**Kick-off: driverless counterbalanced forklift**

Plants with two-shift pallet traffic want to move pallets between conveyors, floor buffers and low racks without drivers. We will build a laser-guided counterbalanced forklift for them, 40 a year.

**Work**
- 1,000 kg at 600 mm load centre.
- Pallets are 1,200 x 800 mm, entered from the 800 mm side: 600 mm between the outer blocks, 100 mm entry height. They are picked up and set down on level surfaces only.
- Fork top from 70 mm or lower to at least 2,500 mm.
- Some stations have a 2,500 mm ceiling. There the forks must reach 1,300 mm with no part of the truck higher than that ceiling.
- At least 1.3 m/s empty, 0.9 m/s laden, and 0.13 m/s lifting the full load.
- 6 hours between charges at 900 W mean, on 48 V.

**Limits**
- Length with forks 3,000 mm, width 1,350 mm, travelling height 2,500 mm.
- Outside turning radius 1,700 mm.
- Mass without load 2,700 kg.

**Must fit**
- Fork carriage to ISO 2328 class 2, for the customers' own forks.
- Navigation reflectors that hang between 2,000 and 2,300 mm above the floor.
- Raised 48 V charging contacts in the lane, two strips 90 mm apart, which the truck drives over.

**Surroundings**
- Dry halls, 5 to 35 °C, level concrete.
- People share the aisles: ISO 3691-4 applies, and an emergency stop must be in reach from either side.
- A truck without power must still be movable, and its load must come down by hand.

**Shop**
We machine, saw, weld, fold, paint and assemble. Suppliers nearby cast, forge, mould, extrude, spin, stamp, profile-cut, gear-cut, heat-treat and plate, and the trade sells the usual truck components.

The designer's answer:

Positions are from the floor under the load axle, x toward the rear.

**What the brief comes down to**

- Tipping: the fork face ends up 235 mm ahead of the load axle, so the load pulls with 1,000 kg x 0.835 m = 835 kg m.
- Two lifts: 1,300 mm under a low ceiling, and 2,500 mm in the open.
- Mass: I budget 2,200 kg. It may come nearer 2,450 kg, so load wheels and motor are sized for that. The drive tyre would then carry about 1,475 of its 1,500 kg: too close on an estimate, so it needs a higher rating.

**Design decisions**

1. **Three wheels, one driven and steered under the heavy end.** Two driven front wheels would brake better. But the mast fills the space between the wheel plates to within 5 mm a side, so 160 mm motors have no room there. One wheel 1,250 mm behind the load axle steers ±90°, and the truck turns about the middle of that axle. The farthest point is a rear scanner guard, at 1,523 mm.

2. **The working weight sits at the back.** Power unit, battery, cabinet and drive stand behind the mast, with steel blocks round the drive. I estimate 1,320 kg on the drive wheel empty: 1,320 x 1.25 = 1,650 kg m against 835. It would tip forward at about 1,980 kg.

3. **A two-stage mast that lifts the forks first.**
   - A single stage needs rails above 3,000 mm, since the upper carriage rollers run 540 mm above the fork top.
   - An ordinary two-stage mast rises half as far as the forks. At 1,300 mm it would stand at 2,095 + 625 = 2,720 mm.
   - So a centre ram, reeved 2:1 with 730 mm stroke, takes the fork top to 1,510 mm inside the closed mast. Two side rams then add 1,300 mm.

4. **Ram sizes set the sequence.** The centre piston is 60 mm: 2 x 1,135 kg x 9.81 / 2,827 mm² = 79 bar, about 83 with the ram's own weight and friction. The side rods are 28 mm and need about 103 bar, so the centre ram moves first without a sequence valve. At 13 l/min it lifts the forks at 153 mm/s. A pressure sensor stops the lift above 1,100 kg.

5. **Nested rails with rollers.** Rails are 90 x 45 x 14 mm channel, stepped 50 mm. The carriage rollers stand 450 mm apart: 9.81 kN x 0.72 m / 0.45 m / 2 = 7.8 kN each from the payload, about 8.2 with the forks, against 38 kN static. The outer rails' top rollers run on 450 HB guide bars. Each chain carries 5.6 kN and breaks at 33 kN.

6. **Adjustable stays instead of tilt cylinders.** Pallets stand level, so powered tilt would only add valves and hoses. Two M20 x 1.5 left-and-right-hand stays hold the mast 854 mm above its pivot, about 5.7 kN each. One turn of both gives 3 mm, or 0.2°. The range is 0.5° forward and 1° back.

7. **The traction motor stands still and the gearbox swivels under it.** No motor cable flexes.
   - Traction: 8 N m x 28 x 0.94 = 210 N m, or 1.56 kN at the 270 mm wheel. Rolling takes about 0.68 kN at 3,450 kg and 2%. The rest accelerates truck, load and spinning motor at 0.23 m/s².
   - Steering: turning on the spot needs about 0.6 x 12.9 kN x 90 mm / 4 = 175 N m. The servo gives 1.27 x 250 x 0.85 = 270 N m.
   - The pinion has two bearings of its own. The lower one takes 3.6 kN rated and 7.2 kN peak, against 10.2 kN static. The gearhead shaft carries torque only.

8. **A chassis of welded plate.** At 40 a year, castings would need patterns for large parts that a laser cuts directly. Each 20 mm upright is wheel cheek and tower post in one, so axle, mast pivot and stay loads meet in one plate. Load wheels are 330 mm press-on tyres: about 1,400 kg each laden, rated 2,200 kg.

9. **Sight and stopping.** The navigation scanner's window is at 2,145 to 2,189 mm, above the closed mast. Two corner scanners cover rear and flanks, and a third looks under the mast. Four stop buttons, two on the tower and two on the cabinet corners, open two contactors in series and drop the brake. A latching lever frees the brake, and a needle valve lowers the load by hand.

10. **Energy.** Eight 12 V, 75 Ah blocks make 48 V, 150 Ah, 7.2 kWh. The charging collector sits 255 mm off centre, so the floor contacts pass between drive wheel and load wheel.

11. **Lines that move.** Oil reaches the centre ram through a hollow side rod, so no hose spans the two stages. A 48 mm radius energy chain takes two cables to the inner mast. One goes on over a pulley to the carriage, and a spring keeps it tight.

**Making**

- Laser-cut S355: uprights, cheeks, side rails, decks, crossbars, straps, and the pivot, tilt and chain lugs. Bores that set the axle and pivot are finished before welding, and mandrels through them hold the chassis true.
- Flame-cut: belly plate, rear base, thick mast ties and counterweights.
- Laser-cut and folded 3 mm S235: tank, battery case, cabinet, trays. Bends have 3 mm inside radius, except the roof's two, which have 24 mm. Threads of M6 and larger go into welded bosses, rings, strips or doublers.
- Sawn: mast rails, pole, cable trough.
- Turned: hubs, axles, pins, sheaves. Ring gear and pinion are also hobbed.
- Bought: forks, tyres, bearings, wheel gearbox, motors, brake, rams, pump, valves, chains, sensors, controllers, battery blocks.

**Assembly and service**

1. Weld and paint the chassis; fit counterweights and load wheels.
2. Build the drive unit on its plate, lower it in, then screw down the deck weights.
3. Fit skirts, scanners and collector.
4. Build both mast stages, slide them together and set the top rollers.
5. Pin the mast, set the stays and lock them, hang the forks.
6. Fit power unit, cabinet, pole, doors and battery.

The battery lifts out by crane. The drive unit comes out only with the cabinet off, which is six screws, two of them behind the rear panel, and its cables.

**Check against the brief**

| Target | Verdict |
|---|---|
| 1,000 kg at 600 mm | Met by calculation for forward tipping: 1,650 against 835 kg m, and under braking the only braked wheel loses its grip first; sideways stability at full height to be tested |
| Pallet entry | Met: 560 mm over the forks in 600, 40 mm blades with their top at 50 in 100 |
| Fork top 70 to 2,500 mm | Met: 50 to 2,810 mm |
| 1,300 mm under 2,500 mm | Met: 1,510 mm, highest point 2,196 mm |
| 1.3 / 0.9 m/s | Met by calculation at 1.5 empty with the drive end first, and at 1.0 laden; missed empty with the forks first, at 1.0, until that limit is raised; braking distance to be measured |
| Lift 0.13 m/s | Met by calculation: 0.15 |
| 6 h at 900 W | 5.4 of 7.2 kWh; to be tested |
| Length, width, height | Met: 2,713, 1,187 and 2,196 mm, against 3,000, 1,350 and 2,500 |
| Turning radius 1,700 mm | Met: 1,523 mm |
| Mass 2,700 kg | Budget 2,200, perhaps 2,450 kg; to be weighed |
| ISO 2328 class 2 | Met with 2B forks: 407 mm over the bars. Customers' 2A forks would sit 76 mm higher, with their top at 126 mm at the lowest, and miss the 70 mm; for those the carriage needs its bars 76 mm lower, so each customer must say which they use |
| Reflectors, charging contacts | Met in position; contact pressure to be tested |
| 5 to 35 °C | Filtered fan in the cabinet; to be tested |
| ISO 3691-4 | Not yet met: the blind triangles ahead of the load wheels need a bumper or another sensor; the rest to be tested |
| Stop within reach | Met: two buttons a side, 786 and 1,270 mm up |
| Moving and lowering without power | Lowering met by the needle valve. Moving met by calculation: with the brake lever over, the truck rolls where the drive wheel points, and when that wheel stands crosswise, a hand pallet truck carries and steers the drive end; pushing force, at least 0.43 kN empty and so work for two people, to be tested |

**Trade-offs and open points**

- Only the drive wheel brakes, and laden it carries about 650 kg. Forks first, I expect 0.9 m/s² at friction 0.6, which sets the scanner fields for the laden truck. The laden truck must not park on a 10% slope.
- The front scanner sees about ±58° between the uprights. The blind triangle ahead of each load wheel, about 110 mm deep, stays open: it needs a bumper or another sensor.
- Carriage rollers press the S355 tracks with about 650 MPa, past first yield at 1.67 x 355 = 590 MPa. Before release the mast rails must change to a steel of 460 MPa yield, good for 768 MPa; track wear then needs an endurance test.
- Each sheave bearing sees 9.2 kN at relief pressure, against 11.6 kN static.
- Using 75% of a lead-acid battery every shift shortens its life; charging stops between jobs help.

**Forks first, and without power**

- The safety controller still holds all forks-first travel to 1.0 m/s, which misses the empty target by 0.3; it must allow 1.3 when the truck is empty. The braking wheel then carries 1,320 kg instead of 650, so the brake sets the stop and not the grip: 16 N m x 28 / 0.135 m = 3.3 kN. On 2,450 kg, and some 400 kg more for the spinning motor, that is 1.16 m/s². Once the brake bites, the truck stops from 1.3 m/s in 0.73 m, against 0.56 m laden from 1.0; each 0.1 s of response adds 0.13 or 0.10 m. The front scanner needs a longer field for it. The braking distance must be measured.
- The steering brake stays on in a dead truck, so a crosswise drive wheel has to leave the floor. Each plant gets a low hand pallet truck for this: 685 mm wide, 51 mm high when lowered, rated 1,500 kg.
   - It goes 700 mm under the rear base from behind, one fork on each side of the drive wheel, and stops short of the charging collector. The base stands 70 mm above the floor.
   - A 10 mm steel flat across its forks takes the weight at the base's rear edge: 1,650 / 1.44 = 1,146 kg, or about 1,280 if the truck comes to 2,450 kg. Without the flat the base's front edge would bear, with 1,650 / 0.955 = 1,728 kg.
   - Lift the drive wheel 10 mm and no more: that lowers the truck's own forks by 7 mm, and at their lowest they have 10 mm under them.

design.py (build123d, millimetres) builds the pieces and their assembly, and ends with product, the parts list, where each made piece names the folder of its shop programs. Its other words: bodies: what moves as one, the first standing still; joins: how the copies of a body hold; joints: a tree, each at 0 in the pose drawn; stops: copies that meet at the end of a range; loops: pins that close a linkage; couples: gears, screws, belts and cables; rolls: how it runs on the floor; cables: drawn only; order: each copy with the way it comes from, and how far; show: about six seconds of the product at work; along: threaded on before the wire is fixed; carries: the load of its use; yearly: how many are made in a year; spec: the ratings, loads, sizes and flows of such a product; drives: what moves each axis; tools: tool points with their payload; unit: two parts of one bought reducer or screw. Part 1 of 7:

FILE: design.py
"""Laser-guided counterbalanced forklift, 1000 kg at 600 mm. Origin: on the floor under the load axle; the forks point to -x."""

import math

from build123d import *


SIDES = (-1, 1)
X, Y, Z = Vector(1, 0, 0), Vector(0, 1, 0), Vector(0, 0, 1)
UP, DOWN = (Align.CENTER, Align.CENTER, Align.MIN), (Align.CENTER, Align.CENTER, Align.MAX)
CUT = Mode.SUBTRACT
PITCH = {3: 0.5, 4: 0.7, 5: 0.8, 6: 1, 8: 1.25, 10: 1.5, 12: 1.75, 16: 2, 20: 2.5}
CLEAR = {3: 3.4, 4: 4.5, 5: 5.5, 6: 6.6, 8: 9, 10: 11, 12: 13.5, 16: 17.5}
SHEET, PLATE, HEAVY, PLUG_L, POWER_PLUG_L = 3, 20, 25, 18, 45
BOSS_D, BOSS_L = 16, 10  # welded on where sheet is too thin for a thread and no spanner reaches a nut
CLAMP, CLAMP_BORE_Y, CLAMP_BORE_Z, CLAMP_SEAT = (36, 16, 22), 10, 11, 17  # strain relief of the cables that flex

# Chassis
BODY_Y, RAIL_Y, TOWER_Y = 510, 460, 350  # outer faces
SKIRT_Z, BASE_Z, BELLY_Z, LEDGE_Z, DECK_Z, TOWER_Z = 70, 130, 150, 392, 535, 1030
NOSE_X, DECK_X, BULKHEAD_X, DOOR_X0, DOOR_X1, CABINET_X, REAR_X = -122, 85, 250, 300, 955, 1040, 1460
NOSE_R, NOSE_CENTRE_X, FENDER_T, SILL_T, DECK_T, BELLY_T = 150, 5, 8, 10, 12, 40
NOSE_Z = LEDGE_Z - NOSE_R + math.sqrt(NOSE_R**2 - (NOSE_X - NOSE_CENTRE_X) ** 2)
RAIL_HOLE, RAIL_HOLE_X, RAIL_HOLE_PITCH = 105, 190, 156
TOWER_W, TOWER_SLOT, TOWER_SLOT_Z, TOWER_SLOT_PITCH, TOWER_WEB_H = 120, (86, 50), 545, 123, 80
TOWER_X = BULKHEAD_X - TOWER_W / 2
GREASE_HOLE = (87, 329)
GAUGE_AT, TOWER_GLAND = (212, -70), (177, 110)  # on the tower's top: the inclinometer that watches the floor's slope, and its cable's way
UPRIGHT_TOOLING, BRACKET_TOOLING = [(-70, 130), (130, 130), (130, 330)], [(-20, 130), (-20, 270), (-110, 200)]  # holes that hold them for boring
JIG_PLAY = 0.2  # in the uprights' seats; cheeks, uprights and pivot lugs are welded on mandrels through their finished bores
HATCH, HATCH_X = (255, 130), (472, 767)  # openings in the side rails, behind the low doors
SKIRT_X, SKIRT_BEVEL, SKIRT_NOTCH_Z = 1251, 115, 237
SKIRT_SCREWS = [(1063, 177), (1229, 177)]
WALL_Y, WALL_SCREW_Z = 240, (280, 340)  # the two walls beside the drive
RECESS_X, RECESS_Z, RECESS_NOSE, RECESS_SCREW_Z = 1400, 250, (1440, 95), (160, 220)  # under the rear skirt, where the scanners' fields meet
WEIGHT_X, WEIGHT_L, WEIGHT_H, WEIGHT_T = 1115, 250, 230, 100
WEIGHT_SCREWS = [(WEIGHT_X + s * 70, 260) for s in SIDES]
LONG_WEIGHT_X, LONG_WEIGHT_STEP = 1450, 1375
BALLAST_X, BALLAST_R, BALLAST_SCREWS = 1160, 195, [(1125, s * 190) for s in SIDES]  # between the drive walls
DECK_WEIGHT_X, DECK_WEIGHT_Y, DECK_WEIGHT_BEVEL, DECK_WEIGHT_T = (1135, 1420), (285, 420), 78, 120  # on the cabinet's floor
DECK_WEIGHT_SCREWS = [(1180, 350), (1375, 320)]
PUMP_WAY, VALVE_WAY, DECK_HOLE_D, GROMMET = (655, -205), (315, -10), 60, 20  # for the cables of the power unit
TRAY_WAYS = [(PUMP_WAY[0] - s * 14, PUMP_WAY[1]) for s in SIDES] + [VALVE_WAY]
LOOM_SLOT_Y, LOOM_Z, LOOM_CLAMP, SCANNER_WAY_Z, SCANNER_WAY = 170, 450, (-120, 505), 260, (1320, 375)  # cable ways in bulkhead and rear deck
CHARGER_X, CHARGER_Y = 620, 255  # its floor contacts pass between drive wheel and load wheel, under the chassis
CHARGER_HOLES = [(0, -95), (0, 95)]

# Doors
HINGE_W, HINGE_T, HINGE_RISE = 50, 5, 6.5
HINGE_HOLES = [(15, -15), (15, 15)]
LATCH_L, LATCH_W, LATCH_HOLES, LATCH_REACH, LATCH_THROW, POST_T = 78, 26, [(-47, -6), (-47, 6)], 44, 14, 6
SLIDER_X, SLIDER_W, FINGER_X = (-8, -2), 18, 24
LOW_DOOR = dict(x0=DOOR_X0, x1=DOOR_X1, z0=148, z1=390, y=BODY_Y, hinges=(183, 350), latch_x=876, latches=(202, 315))
CABINET_DOOR = dict(x0=1082, x1=1322, z0=790, z1=1318, y=RAIL_Y, hinges=(872, 1236), latch_x=1262, latches=(898, 1210))

# Load wheels: press-on tyres 13 x 5 x 10 on 6310 bearings
WHEEL_D, WHEEL_SEAT, WHEEL_W, WHEEL_Y = 330, 254, 127, 420
TYRE_PRESS = 0.09  # hubs are turned over size; a tyre's band is sold a further 0.1% under size, and is drawn as stretched on
AXLE_D, WHEEL_BEARING, HUB_RIB = 50, (50, 110, 27), 17
AXLE_Z, CAP_D, CAP_T, CAP_PCD = WHEEL_D / 2, 108, 10, 82
SPACER_L = (BODY_Y - PLATE - TOWER_Y - HUB_RIB) / 2 - WHEEL_BEARING[2] - 0.2

# Drive and steering
DRIVE_X, DRIVE_D, DRIVE_SEAT, DRIVE_W, DRIVE_FACE, DRIVE_PCD, DRIVE_PILOT = 1250, 270, 200, 90, 6, 90, 60
DRIVE_Z, DRIVE_TOP = DRIVE_D / 2, LEDGE_Z + HEAVY
DRIVE_BOLTS, LIFTING_EYES = ([(sx * 130, sy * y) for sx in SIDES for sy in SIDES] for y in (WALL_Y, 150))
SLEW_D, SLEW_OD, SLEW_B, SLEW_TRACK, SLEW_PCI, SLEW_PCO, SLEW_SEAT, SLEW_RELIEF = 115, 240, 28, 178, 139, 217, 3, 192
SLEW_Z, SLEW_PLAY = LEDGE_Z + SLEW_SEAT - SLEW_B, 0.15
MODULE, RING_TEETH, PINION_TEETH, GEAR_W, GEAR_BOSS, BACKLASH = 3, 90, 18, 25, 5, 0.15
GEAR_Z, PINION_Y = SLEW_Z - GEAR_BOSS - GEAR_W, MODULE * (RING_TEETH + PINION_TEETH) / 2
PINION_BORE, PINION_W, PINION_L, PINION_KEY, PINION_SHOULDER, PINION_RELIEF = 20, 29, 88, 6, (42, 3), (27, 50)
PINION_BEARING, PINION_SPAN, PINION_GROOVE = (35, 62, 14), 36, (33, 1.6)  # two 6007 take the tooth force: 3.6 kN rated and 7.2 peak on the lower one
PINION_Z, PINION_SEAT = GEAR_Z - 2, PINION_W + PINION_SHOULDER[1]
PINION_CLIP_Z = PINION_SEAT + PINION_SPAN + PINION_BEARING[2] + PINION_GROOVE[1] / 2
HOUSING_D, HOUSING_FLANGE, HOUSING_T, HOUSING_FLAT = 76, 116, 12, 43  # the flat clears a screw of the slewing bearing
HELICAL, BEVEL, GEARHEAD, LAYSHAFT_Y, LAYSHAFT_Z = 4, 7, 50, -85, 290
MOTOR_D, MOTOR_L, MOTOR_FLANGE, MOTOR_HOLES, MOTOR_PILOT, MOTOR_SHAFT = 160, 275, 170, 140, 95, 24
GEARHEAD_L, GEARHEAD_HOLES, GEARHEAD_PILOT, GEARHEAD_SHAFT, SERVO_L, SERVO_HOLES = 105, 70, (70, 3), 40, 150, 70
BRAKE_D, BRAKE_L, BRAKE_PCD = 128, 57.4, 112
LEVER_Z, LEVER_W, LEVER_T, LEVER_L, LEVER_SWING = 30, 20, 4, 120, 15  # the brake's hand release
STOP_R, STOP_M, STOP_ANGLES, SWITCH_L = 152, 20, (11, 169), 75  # the stops meet the gearbox's lug at 93 degrees
SERVO_POWER, SERVO_PLUGS = Pos(30, 0, 84) * Rot(0, 90, 0), [Pos(0, 36, z) * Rot(-90, 0, 0) for z in (112, 134)]  # feedback, safety encoder
ENCODER_PLUGS = [Pos(s * 9, MOTOR_D / 2 + 5, 262) for s in SIDES]

# Mast: two stages. The centre cylinder lifts first: laden it needs 83 bar and the side rams 103, empty 10 and 24
MAST_X, MAST_Z0, MAST_Z1, CHANNEL = -115, 100, 2095, (90, 45, 14)
OUTER_Y, NEST = 300, 50
INNER_Y, CARRIAGE_Y, MAST_BACK = OUTER_Y - NEST, OUTER_Y - 2 * NEST, MAST_X + CHANNEL[0] / 2
CROSSBAR_H, CROSSBAR_Z, TIE_Y, TIE_BACK, STRAP_T = 100, (150, 590, 980, 2000), 236, -3, 10
SHELF_Z, BOTTOM_TIE_Z, TIE_T, MID_TIE_Z = 235, 145, 40, 600
TIE_RIB_X, TIE_RIB_Y, TIE_NOTCH_X, TIE_NOTCH_Y = -95, 165, -35, (72, 135, 210)  # the notch passes the energy chain
PIVOT_X, PIVOT_Z, PIVOT_D, BUSH_D, PIVOT_LUG_Y, PIVOT_PCD = 70, 220, 40, 50, 275, 57
ROLLER, STUB_SHOULDER, STUB_SPIGOT, PAD_T = (25, 61.5, 24), 4, 13, 6.7
ROLLER_SHIM = 1  # chosen from 0 to 2 to leave 0.3 between pad and web
ROLLER_AT = STUB_SHOULDER + ROLLER_SHIM
STAGE_ROLLER_Z, STAGE_STROKE = (150, 640), 1300
GUIDE, GUIDE_X, GUIDE_Z = (12, 35), -93, 690  # the bar on each inner rail that the top rollers run on
TRACK = (2, 27)  # milled off its front after welding; 450 HB first yields at 2000 MPa, and a roller presses with 1450
TOP_ROLLER, TOP_ROLLER_Z, TOP_PIN_PCD, TOP_PIN_HEAD = (20, 47, 25), 2020, 42, (58, 8)
TOP_PIN_SEAT, THROW, TOP_PIN_SWING, WRENCH_HOLE = 24, 1.5, 35, (4, 5, 16)  # the eccentric sets a roller 0.85 either way, to 0.1 off its track
TOP_ROLLER_X, TOP_PIN_Z = GUIDE_X + TRACK[0] - (GUIDE[0] + TOP_ROLLER[1]) / 2 - 0.1, TOP_ROLLER_Z - THROW
TOP_PIN_STEP, TOP_PIN_L, TOP_PIN_JOURNAL = STRAP_T + CHANNEL[2] - 0.1, STRAP_T + NEST - 1.5, TOP_ROLLER[0] - 0.03
TOP_PAD_T = NEST - CHANNEL[2] - ROLLER_SHIM - TOP_ROLLER[2] - 0.3
MAST_SWITCH_X, MAST_SWITCH_Z, MAST_SWITCH_T, MAST_SWITCH_HOLES = -112, 878, 16, [(0, -22), (0, 0)]
SWITCH_NOSE = (GUIDE_X - MAST_SWITCH_X, 23)  # looks through the web at the guide bar
SIDE_RAM_X, SIDE_RAM_Y, SIDE_RAM_D, SIDE_ROD_D = -41, 272, 50, 28
FOOT_PORT, PISTON_Z, PISTON = (36, 45), 60, (40, 40)  # a side ram's only port lies under its piston
ROD_SPIGOT, ROD_FLOAT, ROD_LIFT, ROD_SEAT, ROD_WASHER = (24, 16), 2, 0.5, (26, 44, 1.5), (10.5, 30, 2.5)  # a rod's head floats in the top tie
SIDE_RAM_Z, BARREL_TOP, BARREL_LUG_Z = SHELF_Z + PLATE, 1995, 1975
ROD_HEAD_Z, ROD_PORT_Z, ROD_PORT_Y, RAM_PORT_Y, RAM_PORT_Z = 2000, 2020, 26, 31, 20  # the ports of the centre ram's feed
RAM_PORT_TURN = 13  # the centre ram's port points at the hose clip, so that the feed hose stays behind the carriage
RAM_X, RAM_D, RAM_BORE, RAM_ROD, RAM_L, RAM_STROKE = -72, 70, 60, 50, 820, 730
SHEAVE_D, SHEAVE_Y, SHEAVE_BEARING, SHIM_T, CHAIN_T, PULLEY_Y, PULLEY_W = 100, 58, (25, 62, 17), 2, 12, 87.2, 18
REEVE_BACK, REEVE_FRONT = RAM_X + SHEAVE_D / 2, RAM_X - SHEAVE_D / 2
TENSION_X, EYE_RING, SPRING, GRIP_L = -52, (36, 20), (1.4, 14, 160), (35, 105)  # the spring keeps 40 N in the reeved cable, and takes up 30 either way
CROSSHEAD, SOCKET_DEPTH, SHEAVE_RISE = (70, 76, 120), 18, 58
GUARD_SCREWS = [(0, -22), (0, 22)]
HOSE_D, HOSE_Y, HOSE_NOTCH, ENCODER_WAY = 14, -196, (-212, -170), (-50, -110)  # the feed hose is laid into the middle tie from behind
FITTING_L, FITTING_NOSE, ELBOW, TEE, FERRULE_L, SUCTION_D = 22, 11, (28, 50), (28, 50), 36, 22
LOOP_D, LOOP_R, LOOP_X, LOOP_Y, LOOP_Z, LOOP_LOW = 16, 48, -15, 185, 955, 220  # energy chain to the inner mast
LOOP_END, LOOP_HOLES, TROUGH, TROUGH_Z = (23, 40, 22), [(0, -10), (0, 10)], 30, (170, 1020)
LOOP_SEAT_X = LOOP_X - LOOP_END[0] / 2 - 0.5
WIRE_X, WIRE_Y, ENCODER, ENCODER_SCREW, ENCODER_DROP, WIRE_SLEEVE_Z = 30, -130, (60, 60, 66), 38, 15, (1315, 1750)
LIFT_WIRE_X, LIFT_WIRE_Y, TAB_RISE, TAB_T = TIE_RIB_X - ENCODER[2] / 2, -110, 60, 8  # the draw wire of the carriage
WIRE_END_L = 12

# Rod ends ISO 12240-4, series K
EYE_D = 20  # bore in the ball (H7)
EYE_TH = 20  # thread
EYE_B = 25  # ball width
EYE_C = 18  # eye width
EYE_HEAD = 46  # eye diameter
EYE_BALL = 34.93  # ball diameter
EYE_H = 77  # ball's centre to the end of the shank
EYE_TL = 33  # thread length
EYE_NECK = 27.5  # shank diameter
EYE_AF = 30  # hexagon across flats
EYE_HEX = 10  # hexagon length

# Stays: two turnbuckles hold the mast, 5.7 kN each laden. One turn of both leans it 0.2 degrees
LINK_X0, LINK_X1, LINK_Y, LINK_Z, LINK_PIN, TILT = 35, 300, 250, 1074, 20, (-0.5, 1)
STAY_M, STAY_PITCH, STAY_AF, STAY_IN, STAY_HEX, STAY_NUT_T = 20, 1.5, 30, 25, (150, 215), 10
STAY_RELIEF, LUG_NOSE = (1.2, 4), 19.5  # the lugs end short of the rod end's shank
CLEVIS_W, CLEVIS_L, EAR_NOSE, PINCH, PINCH_H = 46, 68, 24, (-58, -29), 28
CLEVIS_PIN_L, SPLIT_PIN_AT, CLEVIS_WASHER = 60, 52, (21, 37, 3)  # ISO 2341 B
TILT_LUG_T, TILT_LUG_GAP, FLAG_T, FLAG_R, KEEPER_X = 12, EYE_B + 1, 6, (20, 9), -27
STAY_X = (LINK_X0 + EYE_H - STAY_IN, LINK_X1 - CLEVIS_L + STAY_IN)

# P-clip of the feed hose
CLIP_D = HOSE_D  # diameter of the cable, pipe or hose that it holds
CLIP_W = 12  # width of the steel band
CLIP_T = 0.8  # thickness of the band
CLIP_LINER = 1.5  # thickness of the rubber under the band
CLIP_BEND = 1.5  # inner radius of the upper leg's bend
CLIP_HOLE = 5.3  # screw hole
CLIP_HX = 14.0  # from the bundle's axis to the screw
CLIP_END = 20.0  # from the bundle's axis to the legs' end
CLIP_RUN = 6.48  # straight rubber on the lower leg
CLIP_ARC = 292  # how far the rubber goes round the loop
CLIP_WIDE = 14.4  # width over the rubber
CLIP_RISE, CLIP_LEGS = CLIP_D / 2 + CLIP_LINER + CLIP_T, 2 * CLIP_T + 0.2

# Grease nipples DIN 71412 A, M6
GREASE_NIPPLE_D = 6  # thread, major diameter
GREASE_NIPPLE_DEEP = 5.5  # length of the thread
GREASE_NIPPLE_AF = 7  # hexagon, across flats
GREASE_NIPPLE_BODY = 3  # height of the hexagon
GREASE_NIPPLE_ANGLE = 0  # the head's lean from the thread's axis
GREASE_NIPPLE_Z = 3  # height at which the head's axis leaves the thread's
GREASE_NIPPLE_OUT = 0  # along the head's axis to its foot
GREASE_NIPPLE_HEAD = 6.5  # diameter of the head's bead, which the coupler grips

# Carriage and forks: ISO 2328 class 2B
FORK_X, FORK_Y, FORK_Z, FORK_LOW, FORK_L, FORK_W, FORK_T, FORK_H, FORK_TIP = -235, 230, 296, 10, 1000, 100, 40, 630, 14
BAR_DROP, BAR_SPAN, BAR_H, BAR_Y, LIP_T, LIP_H, LIP_ANGLE = 152, 407, 100, 350, 16, 13, 20
NOTCH_W, NOTCH_DEPTH, NOTCH_PITCH = 16, 10, 45  # the forks span 560, inside the 600 between a EUR pallet's outer blocks
FORK_STOP_Y, FORK_STOP_DROP = BAR_Y - 15, 40  # screws at both ends of the upper bar, and over the removal notch
BAR_HOLES = [(k * FORK_STOP_Y, -FORK_STOP_DROP) for k in (-1, 0, 1)]  # they also hold both bars for milling
BAR_X, BAR_Z = FORK_X + FORK_T, FORK_Z + BAR_DROP
CARRIAGE_X, CARRIAGE_ROLLER_Z = BAR_X + HEAVY, (FORK_Z + 130, FORK_Z + 580)
HOOK_TOP, HOOK_BACK, HOOK_DEPTH = BAR_DROP + BAR_SPAN + 40, 30, 12
LOCK_X, LOCK_LIFT, LOCK_M, LOCK_THREAD, LOCK_HEAD = FORK_T + 13, 12, 20, 10, 6  # the sprung pin in a fork's upper hook
CELL_L, CELL_Z, CELL_SCREW_X, GROOVE = 45, FORK_T - FORK_TIP / 2, 28 - FORK_L, 5
BOX, BOX_Y, BOX_RISE, BOX_SCREW, CLAMP_RISE, LUG_RISE = (70, 40, 22), 125, 48, 26, 90, 25  # fittings on the lower bar
EYE_X, EYE_Z, EYE_SCREW = CARRIAGE_X + 10, FORK_Z + 65, 12
RAM_OUT, RAM_Z = (FORK_Z - FORK_LOW) / 2, BOTTOM_TIE_Z + TIE_T
CROSSHEAD_Z = RAM_Z + RAM_L + 7 + RAM_OUT
SHEAVE_Z, LIFT_TOP = CROSSHEAD_Z + SHEAVE_RISE, 2 * (RAM_STROKE - RAM_OUT)
STOP_Y, STOP_HEAD, LOW_STOP_Z, HIGH_STOP_Z = CARRIAGE_Y - PLATE / 2, 16, BOTTOM_TIE_Z + TIE_T / 2, MAST_Z1 - PLATE / 2
STOP_MARGIN = 15  # the ram ends its stroke this far before the carriage meets its top stops

# Power unit
TRAY_X0, TRAY_X1, TRAY_Y, TRAY_H = 265, 698, 440, 66
TRAY_Z = DECK_Z + SHEET
TANK_X, TANK_L, TANK_Y, TANK_W, TANK_H, FOOT_L, FILLER_Y = 510, 330, 230, 340, 249, 32, 200
TANK_PORTS, BOSS_H, PORT_D, PORT_L = [(125, 60), (-120, 195)], 16, 22, 14  # suction and return, M22 x 1.5 with a flat sealing face to ISO 9974
TANK_FLOOR, DRAIN, DIPSTICK_L = 10, (-100, -60), 150
MANHOLE, MANHOLE_D, MANHOLE_PCD, MANHOLE_Z, MANHOLE_T, GASKET_T, COVER_T = 100, 150, 126, 140, 12, 2, 5  # for cleaning, in the far wall
DRAIN_WAY = (TANK_X + DRAIN[0], TANK_Y + DRAIN[1])
PUMP_X, PUMP_Y, PUMP_RISE, PUMP_FLANGE, PUMP_PCD, PUMP_PORT_X, PUMP_STUD = 465, -335, 112, 38, 114, -150, (135, 22)
PUMP_FEET = [(x, s * 80) for x in (30, 140) for s in SIDES]
VALVE_X, VALVE_Y, VALVE_Z, VALVE, STAND_T = 509, -85, 696, (100, 80, 84), 5
VALVE_HOLES, GAUGE_PORT = [(-26, -28), (26, -28)], Pos(36, 18, VALVE[2])
MANUAL_PORT = Pos(0, VALVE[1] / 2, VALVE[2] + 18) * Rot(-90, 0, 0)
STAND_FEET = [(s * 35, 85) for s in SIDES]
TANK_FEET = [(s * 90, TANK_W / 2 + 20) for s in SIDES]
UNIT_SCREWS = {
    "pump": [(PUMP_X + x, PUMP_Y + y) for x, y in PUMP_FEET],
    "stand": [(VALVE_X + x, VALVE_Y + y) for x, y in STAND_FEET],
    "tank": [(TANK_X + x, TANK_Y + s * y) for s in SIDES for x, y in TANK_FEET],
}

# Battery: eight 12 V blocks in two tiers
BATTERY_X, BATTERY_W, BATTERY_Y, BATTERY_H, SHELF_H = 856, 264, 411, 432, 217
BLOCK, BLOCK_GAP, POST_H, FUSE_T = (124, 403, 170), (4, 6), 12, 12
FLANGE_H, FLANGE_PLAY, HOLD_PAD, HOLD_PAD_Y = 36, 0.5, (200, 60, 45), 262  # sponge pads under shelf and lid hold the blocks down
HOOK_HOLES = [(s * 100, 408) for s in SIDES]  # for the crane
BATTERY_FEET = [(s * 90, BATTERY_Y + 19) for s in SIDES]
BATTERY_SCREW_Y, BATTERY_SCREW_DROP = (-330, 330), 18
PLUGS, PLUG_HOLES, PLUG_T = [(-71, 380), (73, 156)], [(0, -3), (0, -24)], 26  # x from the middle, height over the tray
PLUG_SPLIT, NOSE_L, TONGUE_W, TONGUE_Z = 12, 10, 40, (6, 20)
BATTERY_WAYS, BLOCK_POST = [[(-64, 179), (8, 187)], [(-8, 401), (64, 393)]], 170  # cable holes of each tier

# Cabinet and pole
CABINET_BEVEL, ROOF_Z, ROOF_FLAT, ROOF_SLOPE, FRAME_T, DOUBLER_T = 100, 1404, 170, 4, 6, 8
LUG, LUG_T, FRONT_LUG_Y, REAR_LUG_Y = (30, 28), 12, (-250, 250), (-330, -110, 110, 330)  # the cabinet is screwed to these
FRONT_LUG_Z, REAR_LUG_Z = DECK_Z + LUG[1] / 2, LEDGE_Z + LUG[1] / 2
PANEL_Y, PANEL_Z0, PANEL_Z1, FAN_Z, FAN_HOLES = 342, 520, 1330, 640, 105
PANEL_Z, STRIP_W, STRIP_T, STRIP_PITCH = (PANEL_Z0 + PANEL_Z1) / 2, 24, 10, 365
STRIP_Y = PANEL_Y - STRIP_W / 2
PANEL_SCREWS = [(s * STRIP_Y, PANEL_Z + k * STRIP_PITCH) for s in SIDES for k in (-1, 0, 1)]
STOP_Z, KEY_Z, LAMP_Z, SOUNDER_Z, BUTTON_HOLE, BUTTON_BACK = 1270, 1165, 932, 775, 22.3, 47
SERVICE_Y, SERVICE_Z = (190, 260), 1362  # reset button and pendant socket, over the rear panel
LAMP, SOUNDER, DISPLAY, DISPLAY_X, DISPLAY_Y = (80, 146), (80, 110), (100, 120), 1167, 272
STATION, STATION_Z, STATION_HOLES, STATION_BUTTON = (76, 144, 62), 772, (56, 116), 14
POLE_X, POLE_W, POLE_T, POLE_FOOT, POLE_HOLES, FOOT_T = 1191, 100, 5, (150, 160), (124, 134), 10
HEAD_X, HEAD_W, HEAD_Z0, HEAD_Z1, HEAD_HOLES, LEVEL_T, LEVEL_L = 1184, 140, 2000, 2086, (108, 120), 5, 190
NAV_X, NAV_Z, NAV_PCD, NAV_WAY = 1212, HEAD_Z1 + FRAME_T + LEVEL_T, 50, (-48, 30)
ANTENNA_X, ANTENNA_Y, ANTENNA_Z, ANTENNA_SCREW, SOCKET_L = 1078, 100, 2008, (30, 2032), 58
GLAND_X, GLAND_Z, SPOT_GLAND_Z, HEAD_GLAND_Z = 1201, 1968, 1738, 2062  # the head's gland is spare, and its blanking insert is left out
TIE_SCREW_X, TIE_SCREW_Z, HEAD_TIE_SCREW = -36, (1590, 1720, 1850), (30, 2078)  # small screws in the near faces of pole and head
STACK_X, STACK_Z, STACK_SCREW = 1282, 2049, 15
SPOT, SPOT_W, SPOT_X, SPOT_Z, SPOT_SCREW = 74, 70, 1315, 1667, 18
MAST_SPOT, ARM_T, ARM_SCREWS = (28, 1962), 5, [(-50, 2028), (-25, 2012)]
SCANNER_X, SCANNER_Y, SCANNER_Z, SCANNER_BACK, SCANNER_SCREW, SCANNER_PLUG = 1356, 525, 120, 55, (30, 88), Pos(-40, 0, 96)
GUARD_R, GUARD_T, GUARD_WRAP, GUARD_X, GUARD_SCREW_X, GUARD_SCREW_Z, NOTCH_BACK = 68.5, 5, 110, 1230, 1243, (84, 116), 62
BRACKET_T, BRACKET_FEET = 4, [(-115, -14), (-115, 14)]
FRONT_SCANNER_X, FRONT_SCANNER_Z, SKID_T, FRONT_PLATE_SCREWS = 85, 55, 8, [(-30, 215), (30, 215)]

# Backplate: width, height and depth of each unit, its y and z, and its power studs and plugs
BACKPLATE, BACKPLATE_T, BACKPLATE_Z = (620, 740), 8, 930
BACKPLATE_X = CABINET_X + SHEET + BOSS_L + BACKPLATE_T
BACKPLATE_SCREWS = [(sy * 290, BACKPLATE_Z + sz * 350) for sy in SIDES for sz in SIDES]
UNITS = {
    "Traction inverter": (212, 155, 70, -165, 680, 5, 2),
    "Pump controller": (212, 155, 70, 165, 680, 3, 1),
    "Steering drive": (180, 120, 55, 195, 860, 2, 4),
    "Converter": (160, 100, 50, 0, 860, 4, 1),
    "Fuse": (130, 32, 30, -200, 790, 2, 0),
    "Terminal rail": (460, 45, 64, 0, 990, 0, 0),
    "Vehicle controller": (200, 130, 50, -190, 1125, 0, 3),
    "Safety controller": (140, 100, 80, 10, 1125, 0, 4),
    "Safety relay": (90, 70, 80, 110, 1250, 0, 2),
    "Radio": (130, 70, 40, -170, 1250, 0, 3),
}
MOTOR_SOCKET = ("Steering drive", 3)  # an M23; the other plugs are M12
CONTACTOR, CONTACTORS = (80, 56), [(-150, 870), (-250, 870), (0, 620)]  # two in series for the drives, one for charging
BOARD, BOARD_AT, STANDOFF_L = (120, 80, 1.6), (200, 1125), 10
BOARD_HOLES = [(x, s * 35) for x in (-55, 0, 55) for s in SIDES]
BOARD_PLUGS = {"supply": (-41, 32), "inputs": (26, 32), "outputs 1-4": (-27, -32), "outputs 5-8": (27, -32)}


# ---------------------------------------------------------------- sketches, holes and places


def outline(*corners):
    """A face through corners (x, y), or (x, y, radius) where they are rounded."""
    area = sum(a[0] * b[1] - a[1] * b[0] for a, b in zip(corners, corners[1:] + corners[:1]))
    with BuildSketch() as face:
        Polygon(*[c[:2] for c in corners[:: 1 if area > 0 else -1]], align=None)
        for x, y, *radius in corners:
            if radius:
                fillet(face.vertices().sort_by_distance((x, y, 0))[0], radius[0])
    return face.sketch


def symmetric(*half):
    """Corners for y > 0, followed by their mirror images."""
    return (*half, *[(x, -y, *r) for x, y, *r in half[::-1]])


def strip(t, *line):
    """The section of a folded sheet that lies to the left of line; a third number is an inside radius other than t."""
    points = [Vector(*p[:2]) for p in line]
    ways = [(b - a).normalized() for a, b in zip(points, points[1:])]
    right, left = [], []
    for p, given, a, b in zip(points, line, ways[:1] + ways, ways + ways[-1:]):
        q, turn, r = p + Z.cross(a + b) * (t / (1 + a.dot(b))), a.cross(b).Z, given[2] if len(given) > 2 else t
        right.append((p.X, p.Y, r + t * (turn > 0)) if abs(turn) > 1e-6 else (p.X, p.Y))
        left.append((q.X, q.Y, r + t * (turn < 0)) if abs(turn) > 1e-6 else (q.X, q.Y))
    return outline(*right, *left[::-1])


def gear_outline(teeth):
    """Involute teeth of 20 degrees, one of them on +x."""
    pitch, pressure = MODULE * teeth / 2, math.radians(20)
    base, root, tip = pitch * math.cos(pressure), pitch - 1.25 * MODULE, pitch + MODULE
    involute = lambda r: math.tan(a := math.acos(min(base / r, 1))) - a
    half = lambda r: (math.pi * MODULE / 2 - BACKLASH) / (2 * pitch) + involute(pitch) - involute(r)
    low, step = max(base, root), 2 * math.pi / teeth
    at = lambda r, side, tooth=0: (r * math.cos(tooth * step + side * half(r)), r * math.sin(tooth * step + side * half(r)))
    with BuildLine() as tooth:
        for side in SIDES:
            ThreePointArc(at(low, side), at((low + tip) / 2, side), at(tip, side))
            if low > root:
                Line(at(root, side), at(low, side))
        Line(at(tip, -1), at(tip, 1))
        Line(at(root, 1), at(root, -1, 1))
    face = Face(Wire([edge.rotate(Axis.Z, 360 * k / teeth) for k in range(teeth) for edge in tooth.edges()]))
    return face if face.normal_at().Z > 0 else -face


def facing(point, way, x=None):
    """The place at point whose z points along way."""
    return Location(Plane(origin=point, z_dir=way, x_dir=x))


def holes(d, points):
    """Round holes in the open sketch."""
    with Locations(*points):
        Circle(d / 2, mode=CUT)


def drill(d, depth, seats):
    """Flat-ended holes into the open part, down from each seat."""
    with Locations(*seats):
        Cylinder(d / 2, depth, align=DOWN, mode=CUT)


def tap(d, depth, seats, run=0):
    """Blind threads into the open part, with the drill's run-out and point under them."""
    core, run = d - PITCH[d], run or depth + 3 * PITCH[d]
    drill(d, depth, seats)
    drill(core, run, seats)
    with Locations(*[seat * Pos(0, 0, -run) for seat in seats]):
        Cone(0, core / 2, 0.3 * core, align=DOWN, mode=CUT)


def sink(d, seats):
    """Countersinks for ISO 10642 heads."""
    with Locations(*seats):
        Cone(d / 2, 1.12 * d, 0.62 * d, align=DOWN, mode=CUT)


def brick(x0, x1, y0, y1, z0, z1, mode=Mode.ADD):
    """A block between six faces, in the open part."""
    with Locations(((x0 + x1) / 2, (y0 + y1) / 2, (z0 + z1) / 2)):
        Box(abs(x1 - x0), abs(y1 - y0), abs(z1 - z0), mode=mode)


def rod(d, start, end, mode=Mode.ADD):
    """A round bar from start to end in the open part; a number is a height on the z axis."""
    a, b = (Vector(p) if isinstance(p, tuple) else Z * p for p in (start, end))
    with Locations(facing(a, b - a)):
        Cylinder(d / 2, (b - a).length, align=UP, mode=mode)


def spin(*profile):
    """A body of revolution about z through (radius, z) corners, in the open part."""
    revolve(Plane.XZ * outline(*profile), Axis.Z)


def plug(place):
    """An M12 plug in its keyed socket, standing on place, in the open part."""
    with Locations(place):
        Cylinder(7.5, 11, align=UP)
        Cylinder(5.5, PLUG_L, align=UP)


def power_plug(place):
    """An M23 motor plug, six poles of 30 A, in its keyed socket, standing on place, in the open part."""
    with Locations(place):
        Cylinder(14, 28, align=UP)
        Cylinder(10.5, POWER_PLUG_L, align=UP)


def hexagon(flats, z0, z1):
    """A hexagon bar on the z axis, in the open part."""
    with BuildSketch(Plane.XY.offset(z0)) as section:
        RegularPolygon(flats / 2, 6, major_radius=False)
    extrude(section.sketch, z1 - z0)


def grid(w, h, x=0, y=0):
    return [(x + sx * w / 2, y + sy * h / 2) for sx in SIDES for sy in SIDES]


def ring(d, count, start=0):
    return [(d / 2 * math.cos(a := math.radians(start + 360 * k / count)), d / 2 * math.sin(a)) for k in range(count)]


def on(place, points, z=0):
    """Seats at points of a place's own plane."""
    return [place * Pos(x, y, z) for x, y in points]


def side_face(s, x, y, z):
    """A place on the left (s = -1) or right side, looking outward, with x along the vehicle."""
    return facing((x, s * y, z), Y * s, X)


def bevel_face(s, z):
    """A place in the middle of one of the cabinet's bevelled corners, with y up."""
    return facing((REAR_X - CABINET_BEVEL / 2, s * (RAIL_Y - CABINET_BEVEL / 2), z), (1, s, 0), (-s, 1, 0))


def roof_face(s):
    """The place of a display on one slope of the roof."""
    slope = math.radians(ROOF_SLOPE)
    return facing((DISPLAY_X, s * DISPLAY_Y, ROOF_Z - (DISPLAY_Y - ROOF_FLAT) * math.tan(slope)), (0, s * math.sin(slope), math.cos(slope)), X)


def corner(s, z=0):
    """The axis of a rear scanner, with x along its view."""
    return Pos(SCANNER_X, s * SCANNER_Y, z) * Rot(0, 0, 45 * s)


def diagonal(out, across):
    """x and y of a point given along and across the view of the right-hand scanner."""
    return tuple((corner(1) * Pos(out, across)).position)[:2]


def backplate(y, z):
    return facing((BACKPLATE_X, y, z), X, Y)


def ears(width):
    """The two fixing holes of a unit of that width."""
    return [(s * (width / 2 - 7), 0) for s in SIDES]


def unit_holes(width, height):
    return grid(width - 14, height - 14) if height > 110 else ears(width)


def body_plan(half_width, bevel, front, inset=0):
    """Corners of the bevelled rear end, moved in by inset."""
    slant = inset * math.tan(math.radians(22.5))
    return [(front, half_width - inset), (REAR_X - bevel - slant, half_width - inset), (REAR_X - inset, half_width - bevel - slant)]


def roof_line(drop=0):
    eave = ROOF_Z - drop - (RAIL_Y + 10 - ROOF_FLAT) * math.tan(math.radians(ROOF_SLOPE))
    return [(RAIL_Y + 10, eave), (ROOF_FLAT, ROOF_Z - drop, 24), (-ROOF_FLAT, ROOF_Z - drop, 24), (-RAIL_Y - 10, eave)]


def trim_to_roof():
    """Cuts the open part off under the roof."""
    above = outline(*roof_line(SHEET), (-RAIL_Y - 10, ROOF_Z + 50), (RAIL_Y + 10, ROOF_Z + 50))
    extrude(Plane.YZ * above, REAR_X + 10, dir=X, mode=CUT)


# ---------------------------------------------------------------- chassis weldment


def nose_outline(*rest):
    """The rounded front of a wheel cheek, closed by the corners that follow it."""
    with BuildSketch() as face:
        add(outline((NOSE_X, NOSE_Z), (NOSE_X, SKIRT_Z, 15), *rest, (NOSE_CENTRE_X, LEDGE_Z)))
        with BuildLine():
            RadiusArc((NOSE_X, NOSE_Z), (NOSE_CENTRE_X, LEDGE_Z), NOSE_R)
            Line((NOSE_CENTRE_X, LEDGE_Z), (NOSE_X, NOSE_Z))
        make_face()
    return face.sketch


def hinge_holes(door, leaf):
    """x and z of the screws of the fixed (-1) or the moving (1) leaves."""
    return [(door["x0"] + 1 + leaf * x, z + dz) for z in door["hinges"] for x, dz in HINGE_HOLES]


def make_cheek():
    with BuildPart() as cheek:
        with BuildSketch(Plane.XZ):
            add(nose_outline((DOOR_X0, SKIRT_Z), (DOOR_X0, LEDGE_Z)))
            holes(AXLE_D, [(0, AXLE_Z)])
            holes(8, [(x, AXLE_Z + z) for x, z in ring(CAP_PCD, 4)])
            holes(22, [GREASE_HOLE])
            holes(5, hinge_holes(LOW_DOOR, -1))
        extrude(amount=PLATE / 2, both=True)
    return cheek.part


def make_upright():
    """Inner wheel cheek and tower post in one plate: it carries axle, mast pivot and tilt beam."""
    front = BULKHEAD_X - TOWER_W
    with BuildPart() as upright:
        with BuildSketch(Plane.XZ):
            add(nose_outline((BULKHEAD_X, SKIRT_Z), (BULKHEAD_X, TOWER_Z), (front, TOWER_Z), (front, DECK_Z), (DECK_X - 5, DECK_Z), (45, LEDGE_Z)))
            with Locations(*[(TOWER_X, TOWER_SLOT_Z + k * TOWER_SLOT_PITCH) for k in range(5)]):
                SlotOverall(*TOWER_SLOT, rotation=90, mode=CUT)
            holes(AXLE_D + JIG_PLAY, [(0, AXLE_Z)])
            holes(PIVOT_D + JIG_PLAY, [(PIVOT_X, PIVOT_Z)])
            holes(4, grid(*STATION_HOLES, TOWER_X, STATION_Z))
            holes(CLEAR[6], UPRIGHT_TOOLING)
        extrude(amount=PLATE / 2, both=True)
    return upright.part


def make_fender():
    with BuildPart() as fender:
        with BuildSketch(Plane.XZ):
            with Locations((NOSE_CENTRE_X, LEDGE_Z - NOSE_R)):
                Circle(NOSE_R)
                Circle(NOSE_R - FENDER_T, mode=CUT)
            add(outline((NOSE_CENTRE_X, LEDGE_Z - NOSE_R), (NOSE_CENTRE_X, LEDGE_Z + 1), (NOSE_X, LEDGE_Z + 1), (NOSE_X, NOSE_Z)), mode=Mode.INTERSECT)
            add(outline((NOSE_CENTRE_X, LEDGE_Z), (NOSE_CENTRE_X, LEDGE_Z - FENDER_T), (BULKHEAD_X, LEDGE_Z - FENDER_T), (BULKHEAD_X, LEDGE_Z)))
        extrude(amount=(BODY_Y - PLATE - TOWER_Y) / 2, both=True)
    return fender.part


def make_side_rail():
    front, floor = BULKHEAD_X + PLATE, BELLY_Z + BELLY_T
    with BuildPart() as rail:
        with BuildSketch(Plane.XZ):
            add(outline((DECK_X, LEDGE_Z), (front, LEDGE_Z), (front, floor), (DOOR_X1, floor), (DOOR_X1, LEDGE_Z),
                (CABINET_X, LEDGE_Z), (CABINET_X, DECK_Z), (DECK_X, DECK_Z, 5)))
            holes(RAIL_HOLE, [(RAIL_HOLE_X + k * RAIL_HOLE_PITCH, LEDGE_Z) for k in range(6)])
            with Locations(*[(x, floor) for x in HATCH_X]):
                RectangleRounded(HATCH[0], 2 * HATCH[1], 30, mode=CUT)
        extrude(amount=PLATE / 2, both=True)
    return rail.part


def make_front_bulkhead():
    half = [(BODY_Y - PLATE, BELLY_Z), (BODY_Y - PLATE, LEDGE_Z), (RAIL_Y - PLATE, LEDGE_Z), (RAIL_Y - PLATE, DECK_Z - DECK_T)]
    with BuildPart() as bulkhead:
        with BuildSketch(Plane.YZ):
            add(outline(*half, *[(-y, z) for y, z in half[::-1]]))
            with Locations((-LOOM_SLOT_Y, LOOM_Z), (LOOM_SLOT_Y, LOOM_Z)):
                SlotOverall(160, 70, mode=CUT)
            holes(40, [(0, SCANNER_WAY_Z)])
            holes(6, FRONT_PLATE_SCREWS)
            holes(5, [LOOM_CLAMP])
        extrude(amount=PLATE)
    return bulkhead.part


def make_belly_plate():
    front, edge, step = BULKHEAD_X + PLATE, BODY_Y - 6, DOOR_X0 + 32  # the step clears the nuts of the hinges
    with BuildPart() as belly:
        with BuildSketch():
            add(outline(*symmetric((front, BODY_Y - PLATE), (step, BODY_Y - PLATE), (step, edge), (DOOR_X1, edge))))
            holes(60, [(CHARGER_X, CHARGER_Y)])
            holes(10, [(CHARGER_X + x, CHARGER_Y + y) for x, y in CHARGER_HOLES])
        extrude(amount=BELLY_T)
    return belly.part


def make_rear_bulkhead():
    with BuildPart() as bulkhead:
        with BuildSketch(Plane.YZ):
            Rectangle(2 * BODY_Y, LEDGE_Z - HEAVY - BASE_Z, align=(Align.CENTER, Align.MIN))
        extrude(amount=HEAVY)
    return bulkhead.part


def make_rear_base():
    """The thick floor round the drive wheel, bevelled for the corner scanners."""
    seat, bevel = BODY_Y - GUARD_T, sum(diagonal(-NOTCH_BACK, 0))
    with BuildPart() as base:
        with BuildSketch():
            add(outline(*symmetric((DOOR_X1, BODY_Y), (GUARD_X, BODY_Y), (GUARD_X, seat), (bevel - seat, seat), (REAR_X, bevel - REAR_X))))
            holes(364, [(DRIVE_X, 0)])
        extrude(amount=BASE_Z - SKIRT_Z)
        tap(5, 14, [side_face(s, GUARD_SCREW_X, seat, z - SKIRT_Z) for s in SIDES for z in GUARD_SCREW_Z])
        tap(6, 14, [seat for s in SIDES for seat in on(corner(s, BASE_Z - SKIRT_Z), BRACKET_FEET)])
        tap(16, 26, on(Pos(), BALLAST_SCREWS, BASE_Z - SKIRT_Z))
    return base.part


def make_drive_wall():
    front, back, top, notch = DOOR_X1 + HEAVY, REAR_X - SHEET, LEDGE_Z - HEAVY, RECESS_Z + 10
    with BuildPart() as wall:
        with BuildSketch(Plane.XZ):
            add(outline((front, BASE_Z), (RECESS_X, BASE_Z), (RECESS_X, notch, 8), (back, notch), (back, top), (front, top)))
            holes(16, WEIGHT_SCREWS)
        extrude(amount=PLATE / 2, both=True)
        tap(6, 16, [facing((back, 0, z), X) for z in WALL_SCREW_Z] + [facing((RECESS_X, 0, z), X) for z in RECESS_SCREW_Z])
    return wall.part


def make_rear_deck():
    step = DOOR_X1 + HEAVY
    with BuildPart() as deck:
        with BuildSketch():
            side, *bevel = body_plan(BODY_Y, SKIRT_BEVEL, step, SHEET)
            add(outline(*symmetric((DOOR_X1, BODY_Y), (step, BODY_Y), side, *[(*p, 6) for p in bevel])))
            with Locations((DRIVE_X, 0)):
                RectangleRounded(332, 420, 40, mode=CUT)  # the drive unit is lowered through here
            holes(16, [(DRIVE_X + x, y) for x, y in DRIVE_BOLTS] + list(symmetric(*DECK_WEIGHT_SCREWS)))
            holes(36, symmetric(SCANNER_WAY))
            holes(12, [tuple(seat.position)[:2] for s in SIDES for seat in on(corner(s), BRACKET_FEET)])  # for the key of the scanner screws
        extrude(amount=HEAVY)
    return deck.part


def make_deck():
    edge = RAIL_Y - PLATE
    with BuildPart() as deck:
        with BuildSketch():
            add(outline(*symmetric((BULKHEAD_X, TOWER_Y), (DECK_X, TOWER_Y), (DECK_X, edge), (CABINET_X, edge))))
            holes(DECK_HOLE_D, [PUMP_WAY, VALVE_WAY, DRAIN_WAY])
            with Locations((CABINET_X, -360)):
                RectangleRounded(92, 120, 15, mode=CUT)  # the battery leads go down here
            holes(8, [p for points in UNIT_SCREWS.values() for p in points])
            holes(10, [(BATTERY_X + x, s * y) for s in SIDES for x, y in BATTERY_FEET])
        extrude(amount=DECK_T)
    return deck.part


def make_sill():
    """The ledge over a low door."""
    narrow, wide = BODY_Y - PLATE - RAIL_Y, BODY_Y - 6 - RAIL_Y
    with BuildPart() as sill:
        with BuildSketch():
            add(outline((BULKHEAD_X + PLATE, 0), (DOOR_X1, 0), (DOOR_X1, wide), (DOOR_X0 + 1, wide), (DOOR_X0 + 1, narrow), (BULKHEAD_X + PLATE, narrow)))
        extrude(amount=SILL_T / 2, both=True)
    return sill.part


def door_post(height):
    """A door shuts against its face, and the latch bolts pass behind it."""
    with BuildPart() as post:
        with BuildSketch():
            Rectangle(DOOR_X1 - LOW_DOOR["latch_x"] - LATCH_REACH, height, align=(Align.MIN, Align.CENTER))
        extrude(amount=-POST_T)
    return post.part


def make_low_post():
    return door_post(LEDGE_Z - SILL_T - BELLY_Z - BELLY_T)


def make_skirt_tab():
    with BuildPart() as tab:
        with BuildSketch(Plane.XZ):
            add(outline((1035, BASE_Z), (1248, BASE_Z), (1248, 200, 5), (1035, 200, 5)))
            holes(6, SKIRT_SCREWS)
        extrude(amount=PLATE / 2, both=True)
    return tab.part


def make_pivot_lug():
    reach = BULKHEAD_X - PIVOT_X
    with BuildPart() as lug:
        with BuildSketch(Plane.XZ):
            add(outline(*symmetric((0, 45), (reach, 68))))
            Circle(45)
            Circle(PIVOT_D / 2, mode=CUT)
            holes(6, ring(PIVOT_PCD, 3))
        extrude(amount=PLATE / 2, both=True)
    return lug.part


def make_tower_top():
    with BuildPart() as top:
        with BuildSketch():
            RectangleRounded(TOWER_W, 2 * TOWER_Y, 3)
            holes(5, [(GAUGE_AT[0] - TOWER_X + s * BOX_SCREW, GAUGE_AT[1]) for s in SIDES])
            holes(12, [(TOWER_GLAND[0] - TOWER_X, TOWER_GLAND[1])])
        extrude(amount=DECK_T)
    return top.part


def make_tower_web():
    with BuildPart() as web:
        with BuildSketch(Plane.YZ):
            Rectangle(2 * (TOWER_Y - PLATE), TOWER_WEB_H, align=(Align.CENTER, Align.MAX))
        extrude(amount=-PLATE)
    return web.part


def make_tilt_ear():
    root, shoulder = BULKHEAD_X - LINK_X1, TOWER_Z + DECK_T - LINK_Z
    with BuildPart() as ear:
        with BuildSketch(Plane.XZ):
            add(outline((root, -100), (root + 20, -84), (40, -84, 25), (40, 36, 30), (-EAR_NOSE, 36, 25), (-EAR_NOSE, shoulder), (root, shoulder)))
            Circle(LINK_PIN / 2, mode=CUT)
        extrude(amount=PLATE / 2, both=True)
    return ear.part


def make_counterweight():
    with BuildPart() as weight:
        with BuildSketch(Plane.XZ):
            with Locations((WEIGHT_X, BASE_Z + WEIGHT_H / 2)):
                RectangleRounded(WEIGHT_L, WEIGHT_H, 20)
            holes(CLEAR[16], WEIGHT_SCREWS)
        extrude(amount=WEIGHT_T / 2, both=True)
    return weight.part


def make_long_counterweight():
    """Stepped back under its tail, out of the corner scanner's view."""
    front, top, step = WEIGHT_X - WEIGHT_L / 2, BASE_Z + WEIGHT_H, SKIRT_NOTCH_Z + 8
    with BuildPart() as weight:
        with BuildSketch(Plane.XZ):
            add(outline((front, BASE_Z, 20), (LONG_WEIGHT_STEP, BASE_Z, 20), (LONG_WEIGHT_STEP, step, 20),
                (LONG_WEIGHT_X, step, 20), (LONG_WEIGHT_X, top, 20), (front, top, 20)))
            holes(CLEAR[16], WEIGHT_SCREWS)
        extrude(amount=WEIGHT_T / 2, both=True)
    return weight.part


def make_ballast_block():
    """Cut to the circle that the drive swings in."""
    with BuildPart() as block:
        with BuildSketch():
            add(outline(*symmetric((DOOR_X1 + HEAVY + 10, WALL_Y - PLATE, 20), (BALLAST_X, WALL_Y - PLATE, 10))))
            holes(2 * BALLAST_R, [(DRIVE_X, 0)])
            holes(CLEAR[16], BALLAST_SCREWS)
        extrude(amount=WEIGHT_T)
    return block.part


def make_deck_weight():
    (x0, x1), (y0, y1), bevel = DECK_WEIGHT_X, DECK_WEIGHT_Y, DECK_WEIGHT_BEVEL
    with BuildPart() as weight:
        with BuildSketch():
            add(outline((x0, y0, 15), (x1, y0, 15), (x1, y1 - bevel, 15), (x1 - bevel, y1, 15), (x0, y1, 15)))
            holes(CLEAR[16], DECK_WEIGHT_SCREWS)
            holes(25, [SCANNER_WAY])
        extrude(amount=DECK_WEIGHT_T / 2, both=True)
    return weight.part


def make_cabinet_lug():
    with BuildPart() as lug:
        with BuildSketch():
            RectangleRounded(*LUG, 2)
            Circle(4, mode=CUT)
        extrude(amount=-LUG_T)
    return lug.part

# ---------------------------------------------------------------- skirts, doors and scanners


def make_side_skirt():
    with BuildPart() as skirt:
        with BuildSketch(Plane.XZ):
            left, right = DOOR_X1 + HEAVY + 2, SKIRT_X - 1
            add(outline((left, BASE_Z + 2, 2), (right, BASE_Z + 2, 2), (right, LEDGE_Z, 2), (left, LEDGE_Z, 2)))
            holes(CLEAR[6], SKIRT_SCREWS)
        extrude(amount=SHEET / 2, both=True)
    return skirt.part


def make_rear_skirt():
    """It ends above the scanners, which look under it across the whole rear face."""
    with BuildPart() as skirt:
        extrude(Pos(0, 0, BASE_Z + 2) * strip(SHEET, *symmetric(*body_plan(BODY_Y, SKIRT_BEVEL, SKIRT_X + 1))[::-1]), LEDGE_Z - BASE_Z - 2)
        brick(SKIRT_X + 17, REAR_X + 1, -BODY_Y - 1, BODY_Y + 1, BASE_Z, SKIRT_NOTCH_Z, CUT)
        drill(CLEAR[6], SHEET, [facing((REAR_X, s * WALL_Y, z), X) for s in SIDES for z in WALL_SCREW_Z])
    return skirt.part


def recess_seats():
    return [facing((RECESS_X + SHEET, s * WALL_Y, z), X) for s in SIDES for z in RECESS_SCREW_Z]


def make_recess_wall():
    """Closes the drive bay up to the deck, behind both scanners' lines of sight; its ears lie in the notches of the drive walls."""
    face, low = RECESS_X + SHEET, BASE_Z + 2
    knee, nose = Vector(face, WALL_Y - 12), Vector(RECESS_NOSE)
    shoulder = tuple(knee + (nose - knee).normalized() * 7)[:2]
    with BuildPart() as wall:
        extrude(Pos(0, 0, low) * strip(SHEET, *symmetric((face, WALL_Y + PLATE / 2), (face, knee.Y), RECESS_NOSE)[::-1]), RECESS_Z - low)
        extrude(Pos(0, 0, RECESS_Z) * strip(SHEET, *symmetric(shoulder, RECESS_NOSE)[::-1]), LEDGE_Z - HEAVY - 2 - RECESS_Z)
        drill(CLEAR[6], SHEET, recess_seats())
    return wall.part


def make_scanner_guard():
    """A band round the corner scanner, whose free end butts on the base under a knock; turned over, it fits the other corner."""
    end = ring(2 * GUARD_R, 1, GUARD_WRAP)[0]
    front = diagonal(*end)
    knee = (front[0] - (front[1] - BODY_Y) * math.tan(math.radians(135 - GUARD_WRAP)), BODY_Y, 10)
    with BuildPart() as guard:
        with BuildSketch():
            with Locations(corner(1)):
                Circle(GUARD_R)
                Circle(GUARD_R - GUARD_T, mode=CUT)
                add(outline((0, 0), (2 * end[0], 2 * end[1]), (-3 * GUARD_R, 0), (0, -2 * GUARD_R)), mode=CUT)
            add(strip(GUARD_T, front, knee, (GUARD_X + 1, BODY_Y)))
            add(strip(GUARD_T, diagonal(1 - NOTCH_BACK, -GUARD_R), diagonal(0, -GUARD_R)))
        extrude(amount=(BASE_Z - SKIRT_Z) / 2, both=True)
        drill(CLEAR[5], GUARD_T, [side_face(1, GUARD_SCREW_X, BODY_Y, z - (BASE_Z + SKIRT_Z) / 2) for z in GUARD_SCREW_Z])
    return guard.part


def scanner_seats(depth=0):
    """The two threads in a safety scanner's back."""
    return [facing((-SCANNER_BACK - depth, s * SCANNER_SCREW[0], SCANNER_SCREW[1]), -X) for s in SIDES]


def make_scanner_bracket():
    foot = BASE_Z - SCANNER_Z
    with BuildPart() as bracket:
        extrude(Plane.XZ * strip(BRACKET_T, (BRACKET_FEET[0][0] - 13, foot), (-SCANNER_BACK, foot), (-SCANNER_BACK, 105)), 42, both=True)
        drill(CLEAR[5], BRACKET_T, scanner_seats(BRACKET_T))
        drill(CLEAR[6], BRACKET_T, on(Pos(), BRACKET_FEET, foot + BRACKET_T))
    return bracket.part


def make_scanner_plate():
    """Holds the front scanner close behind the mast, and runs under its hood as a skid."""
    back, skid, shelf = FRONT_SCANNER_X + SCANNER_BACK, FRONT_SCANNER_Z - 3, FRONT_SCANNER_Z + 125
    with BuildPart() as plate:
        extrude(Plane.XZ * strip(SKID_T, (BULKHEAD_X - SKID_T, FRONT_PLATE_SCREWS[0][1] + 20), (BULKHEAD_X - SKID_T, shelf, 12),
            (back, shelf, 12), (back, skid, 12), (FRONT_SCANNER_X - 55, skid)), 50, both=True)
        drill(CLEAR[5], SKID_T, [FRONT_SCANNER * seat for seat in scanner_seats(SKID_T)])
        drill(CLEAR[6], SKID_T, [facing((BULKHEAD_X - SKID_T, y, z), -X) for y, z in FRONT_PLATE_SCREWS])
    return plate.part


def make_safety_scanner():
    with BuildPart() as body:
        extrude(Pos(0, 0, 62) * outline((-SCANNER_BACK, -50, 5), (50, -50, 48), (50, 50, 48), (-SCANNER_BACK, 50, 5)), 52)
        chamfer(body.edges().group_by(Axis.Z)[-1], 4)
        rod(40, (20, 0, 112), (20, 0, 114), CUT)
        brick(-SCANNER_BACK, -26, -14, 14, SCANNER_PLUG.position.Z, 114, CUT)
        plug(SCANNER_PLUG)
        tap(5, 10, scanner_seats())
    return body.part


def make_scanner_hood():
    with BuildPart() as hood:
        spin((0, 0), (41, 0, 4), (48, 52), (48, 62), (0, 62))
    return hood.part


def make_scanner_display():
    with BuildPart() as display:
        rod(40, (20, 0, 112), (20, 0, 114))
    return display.part
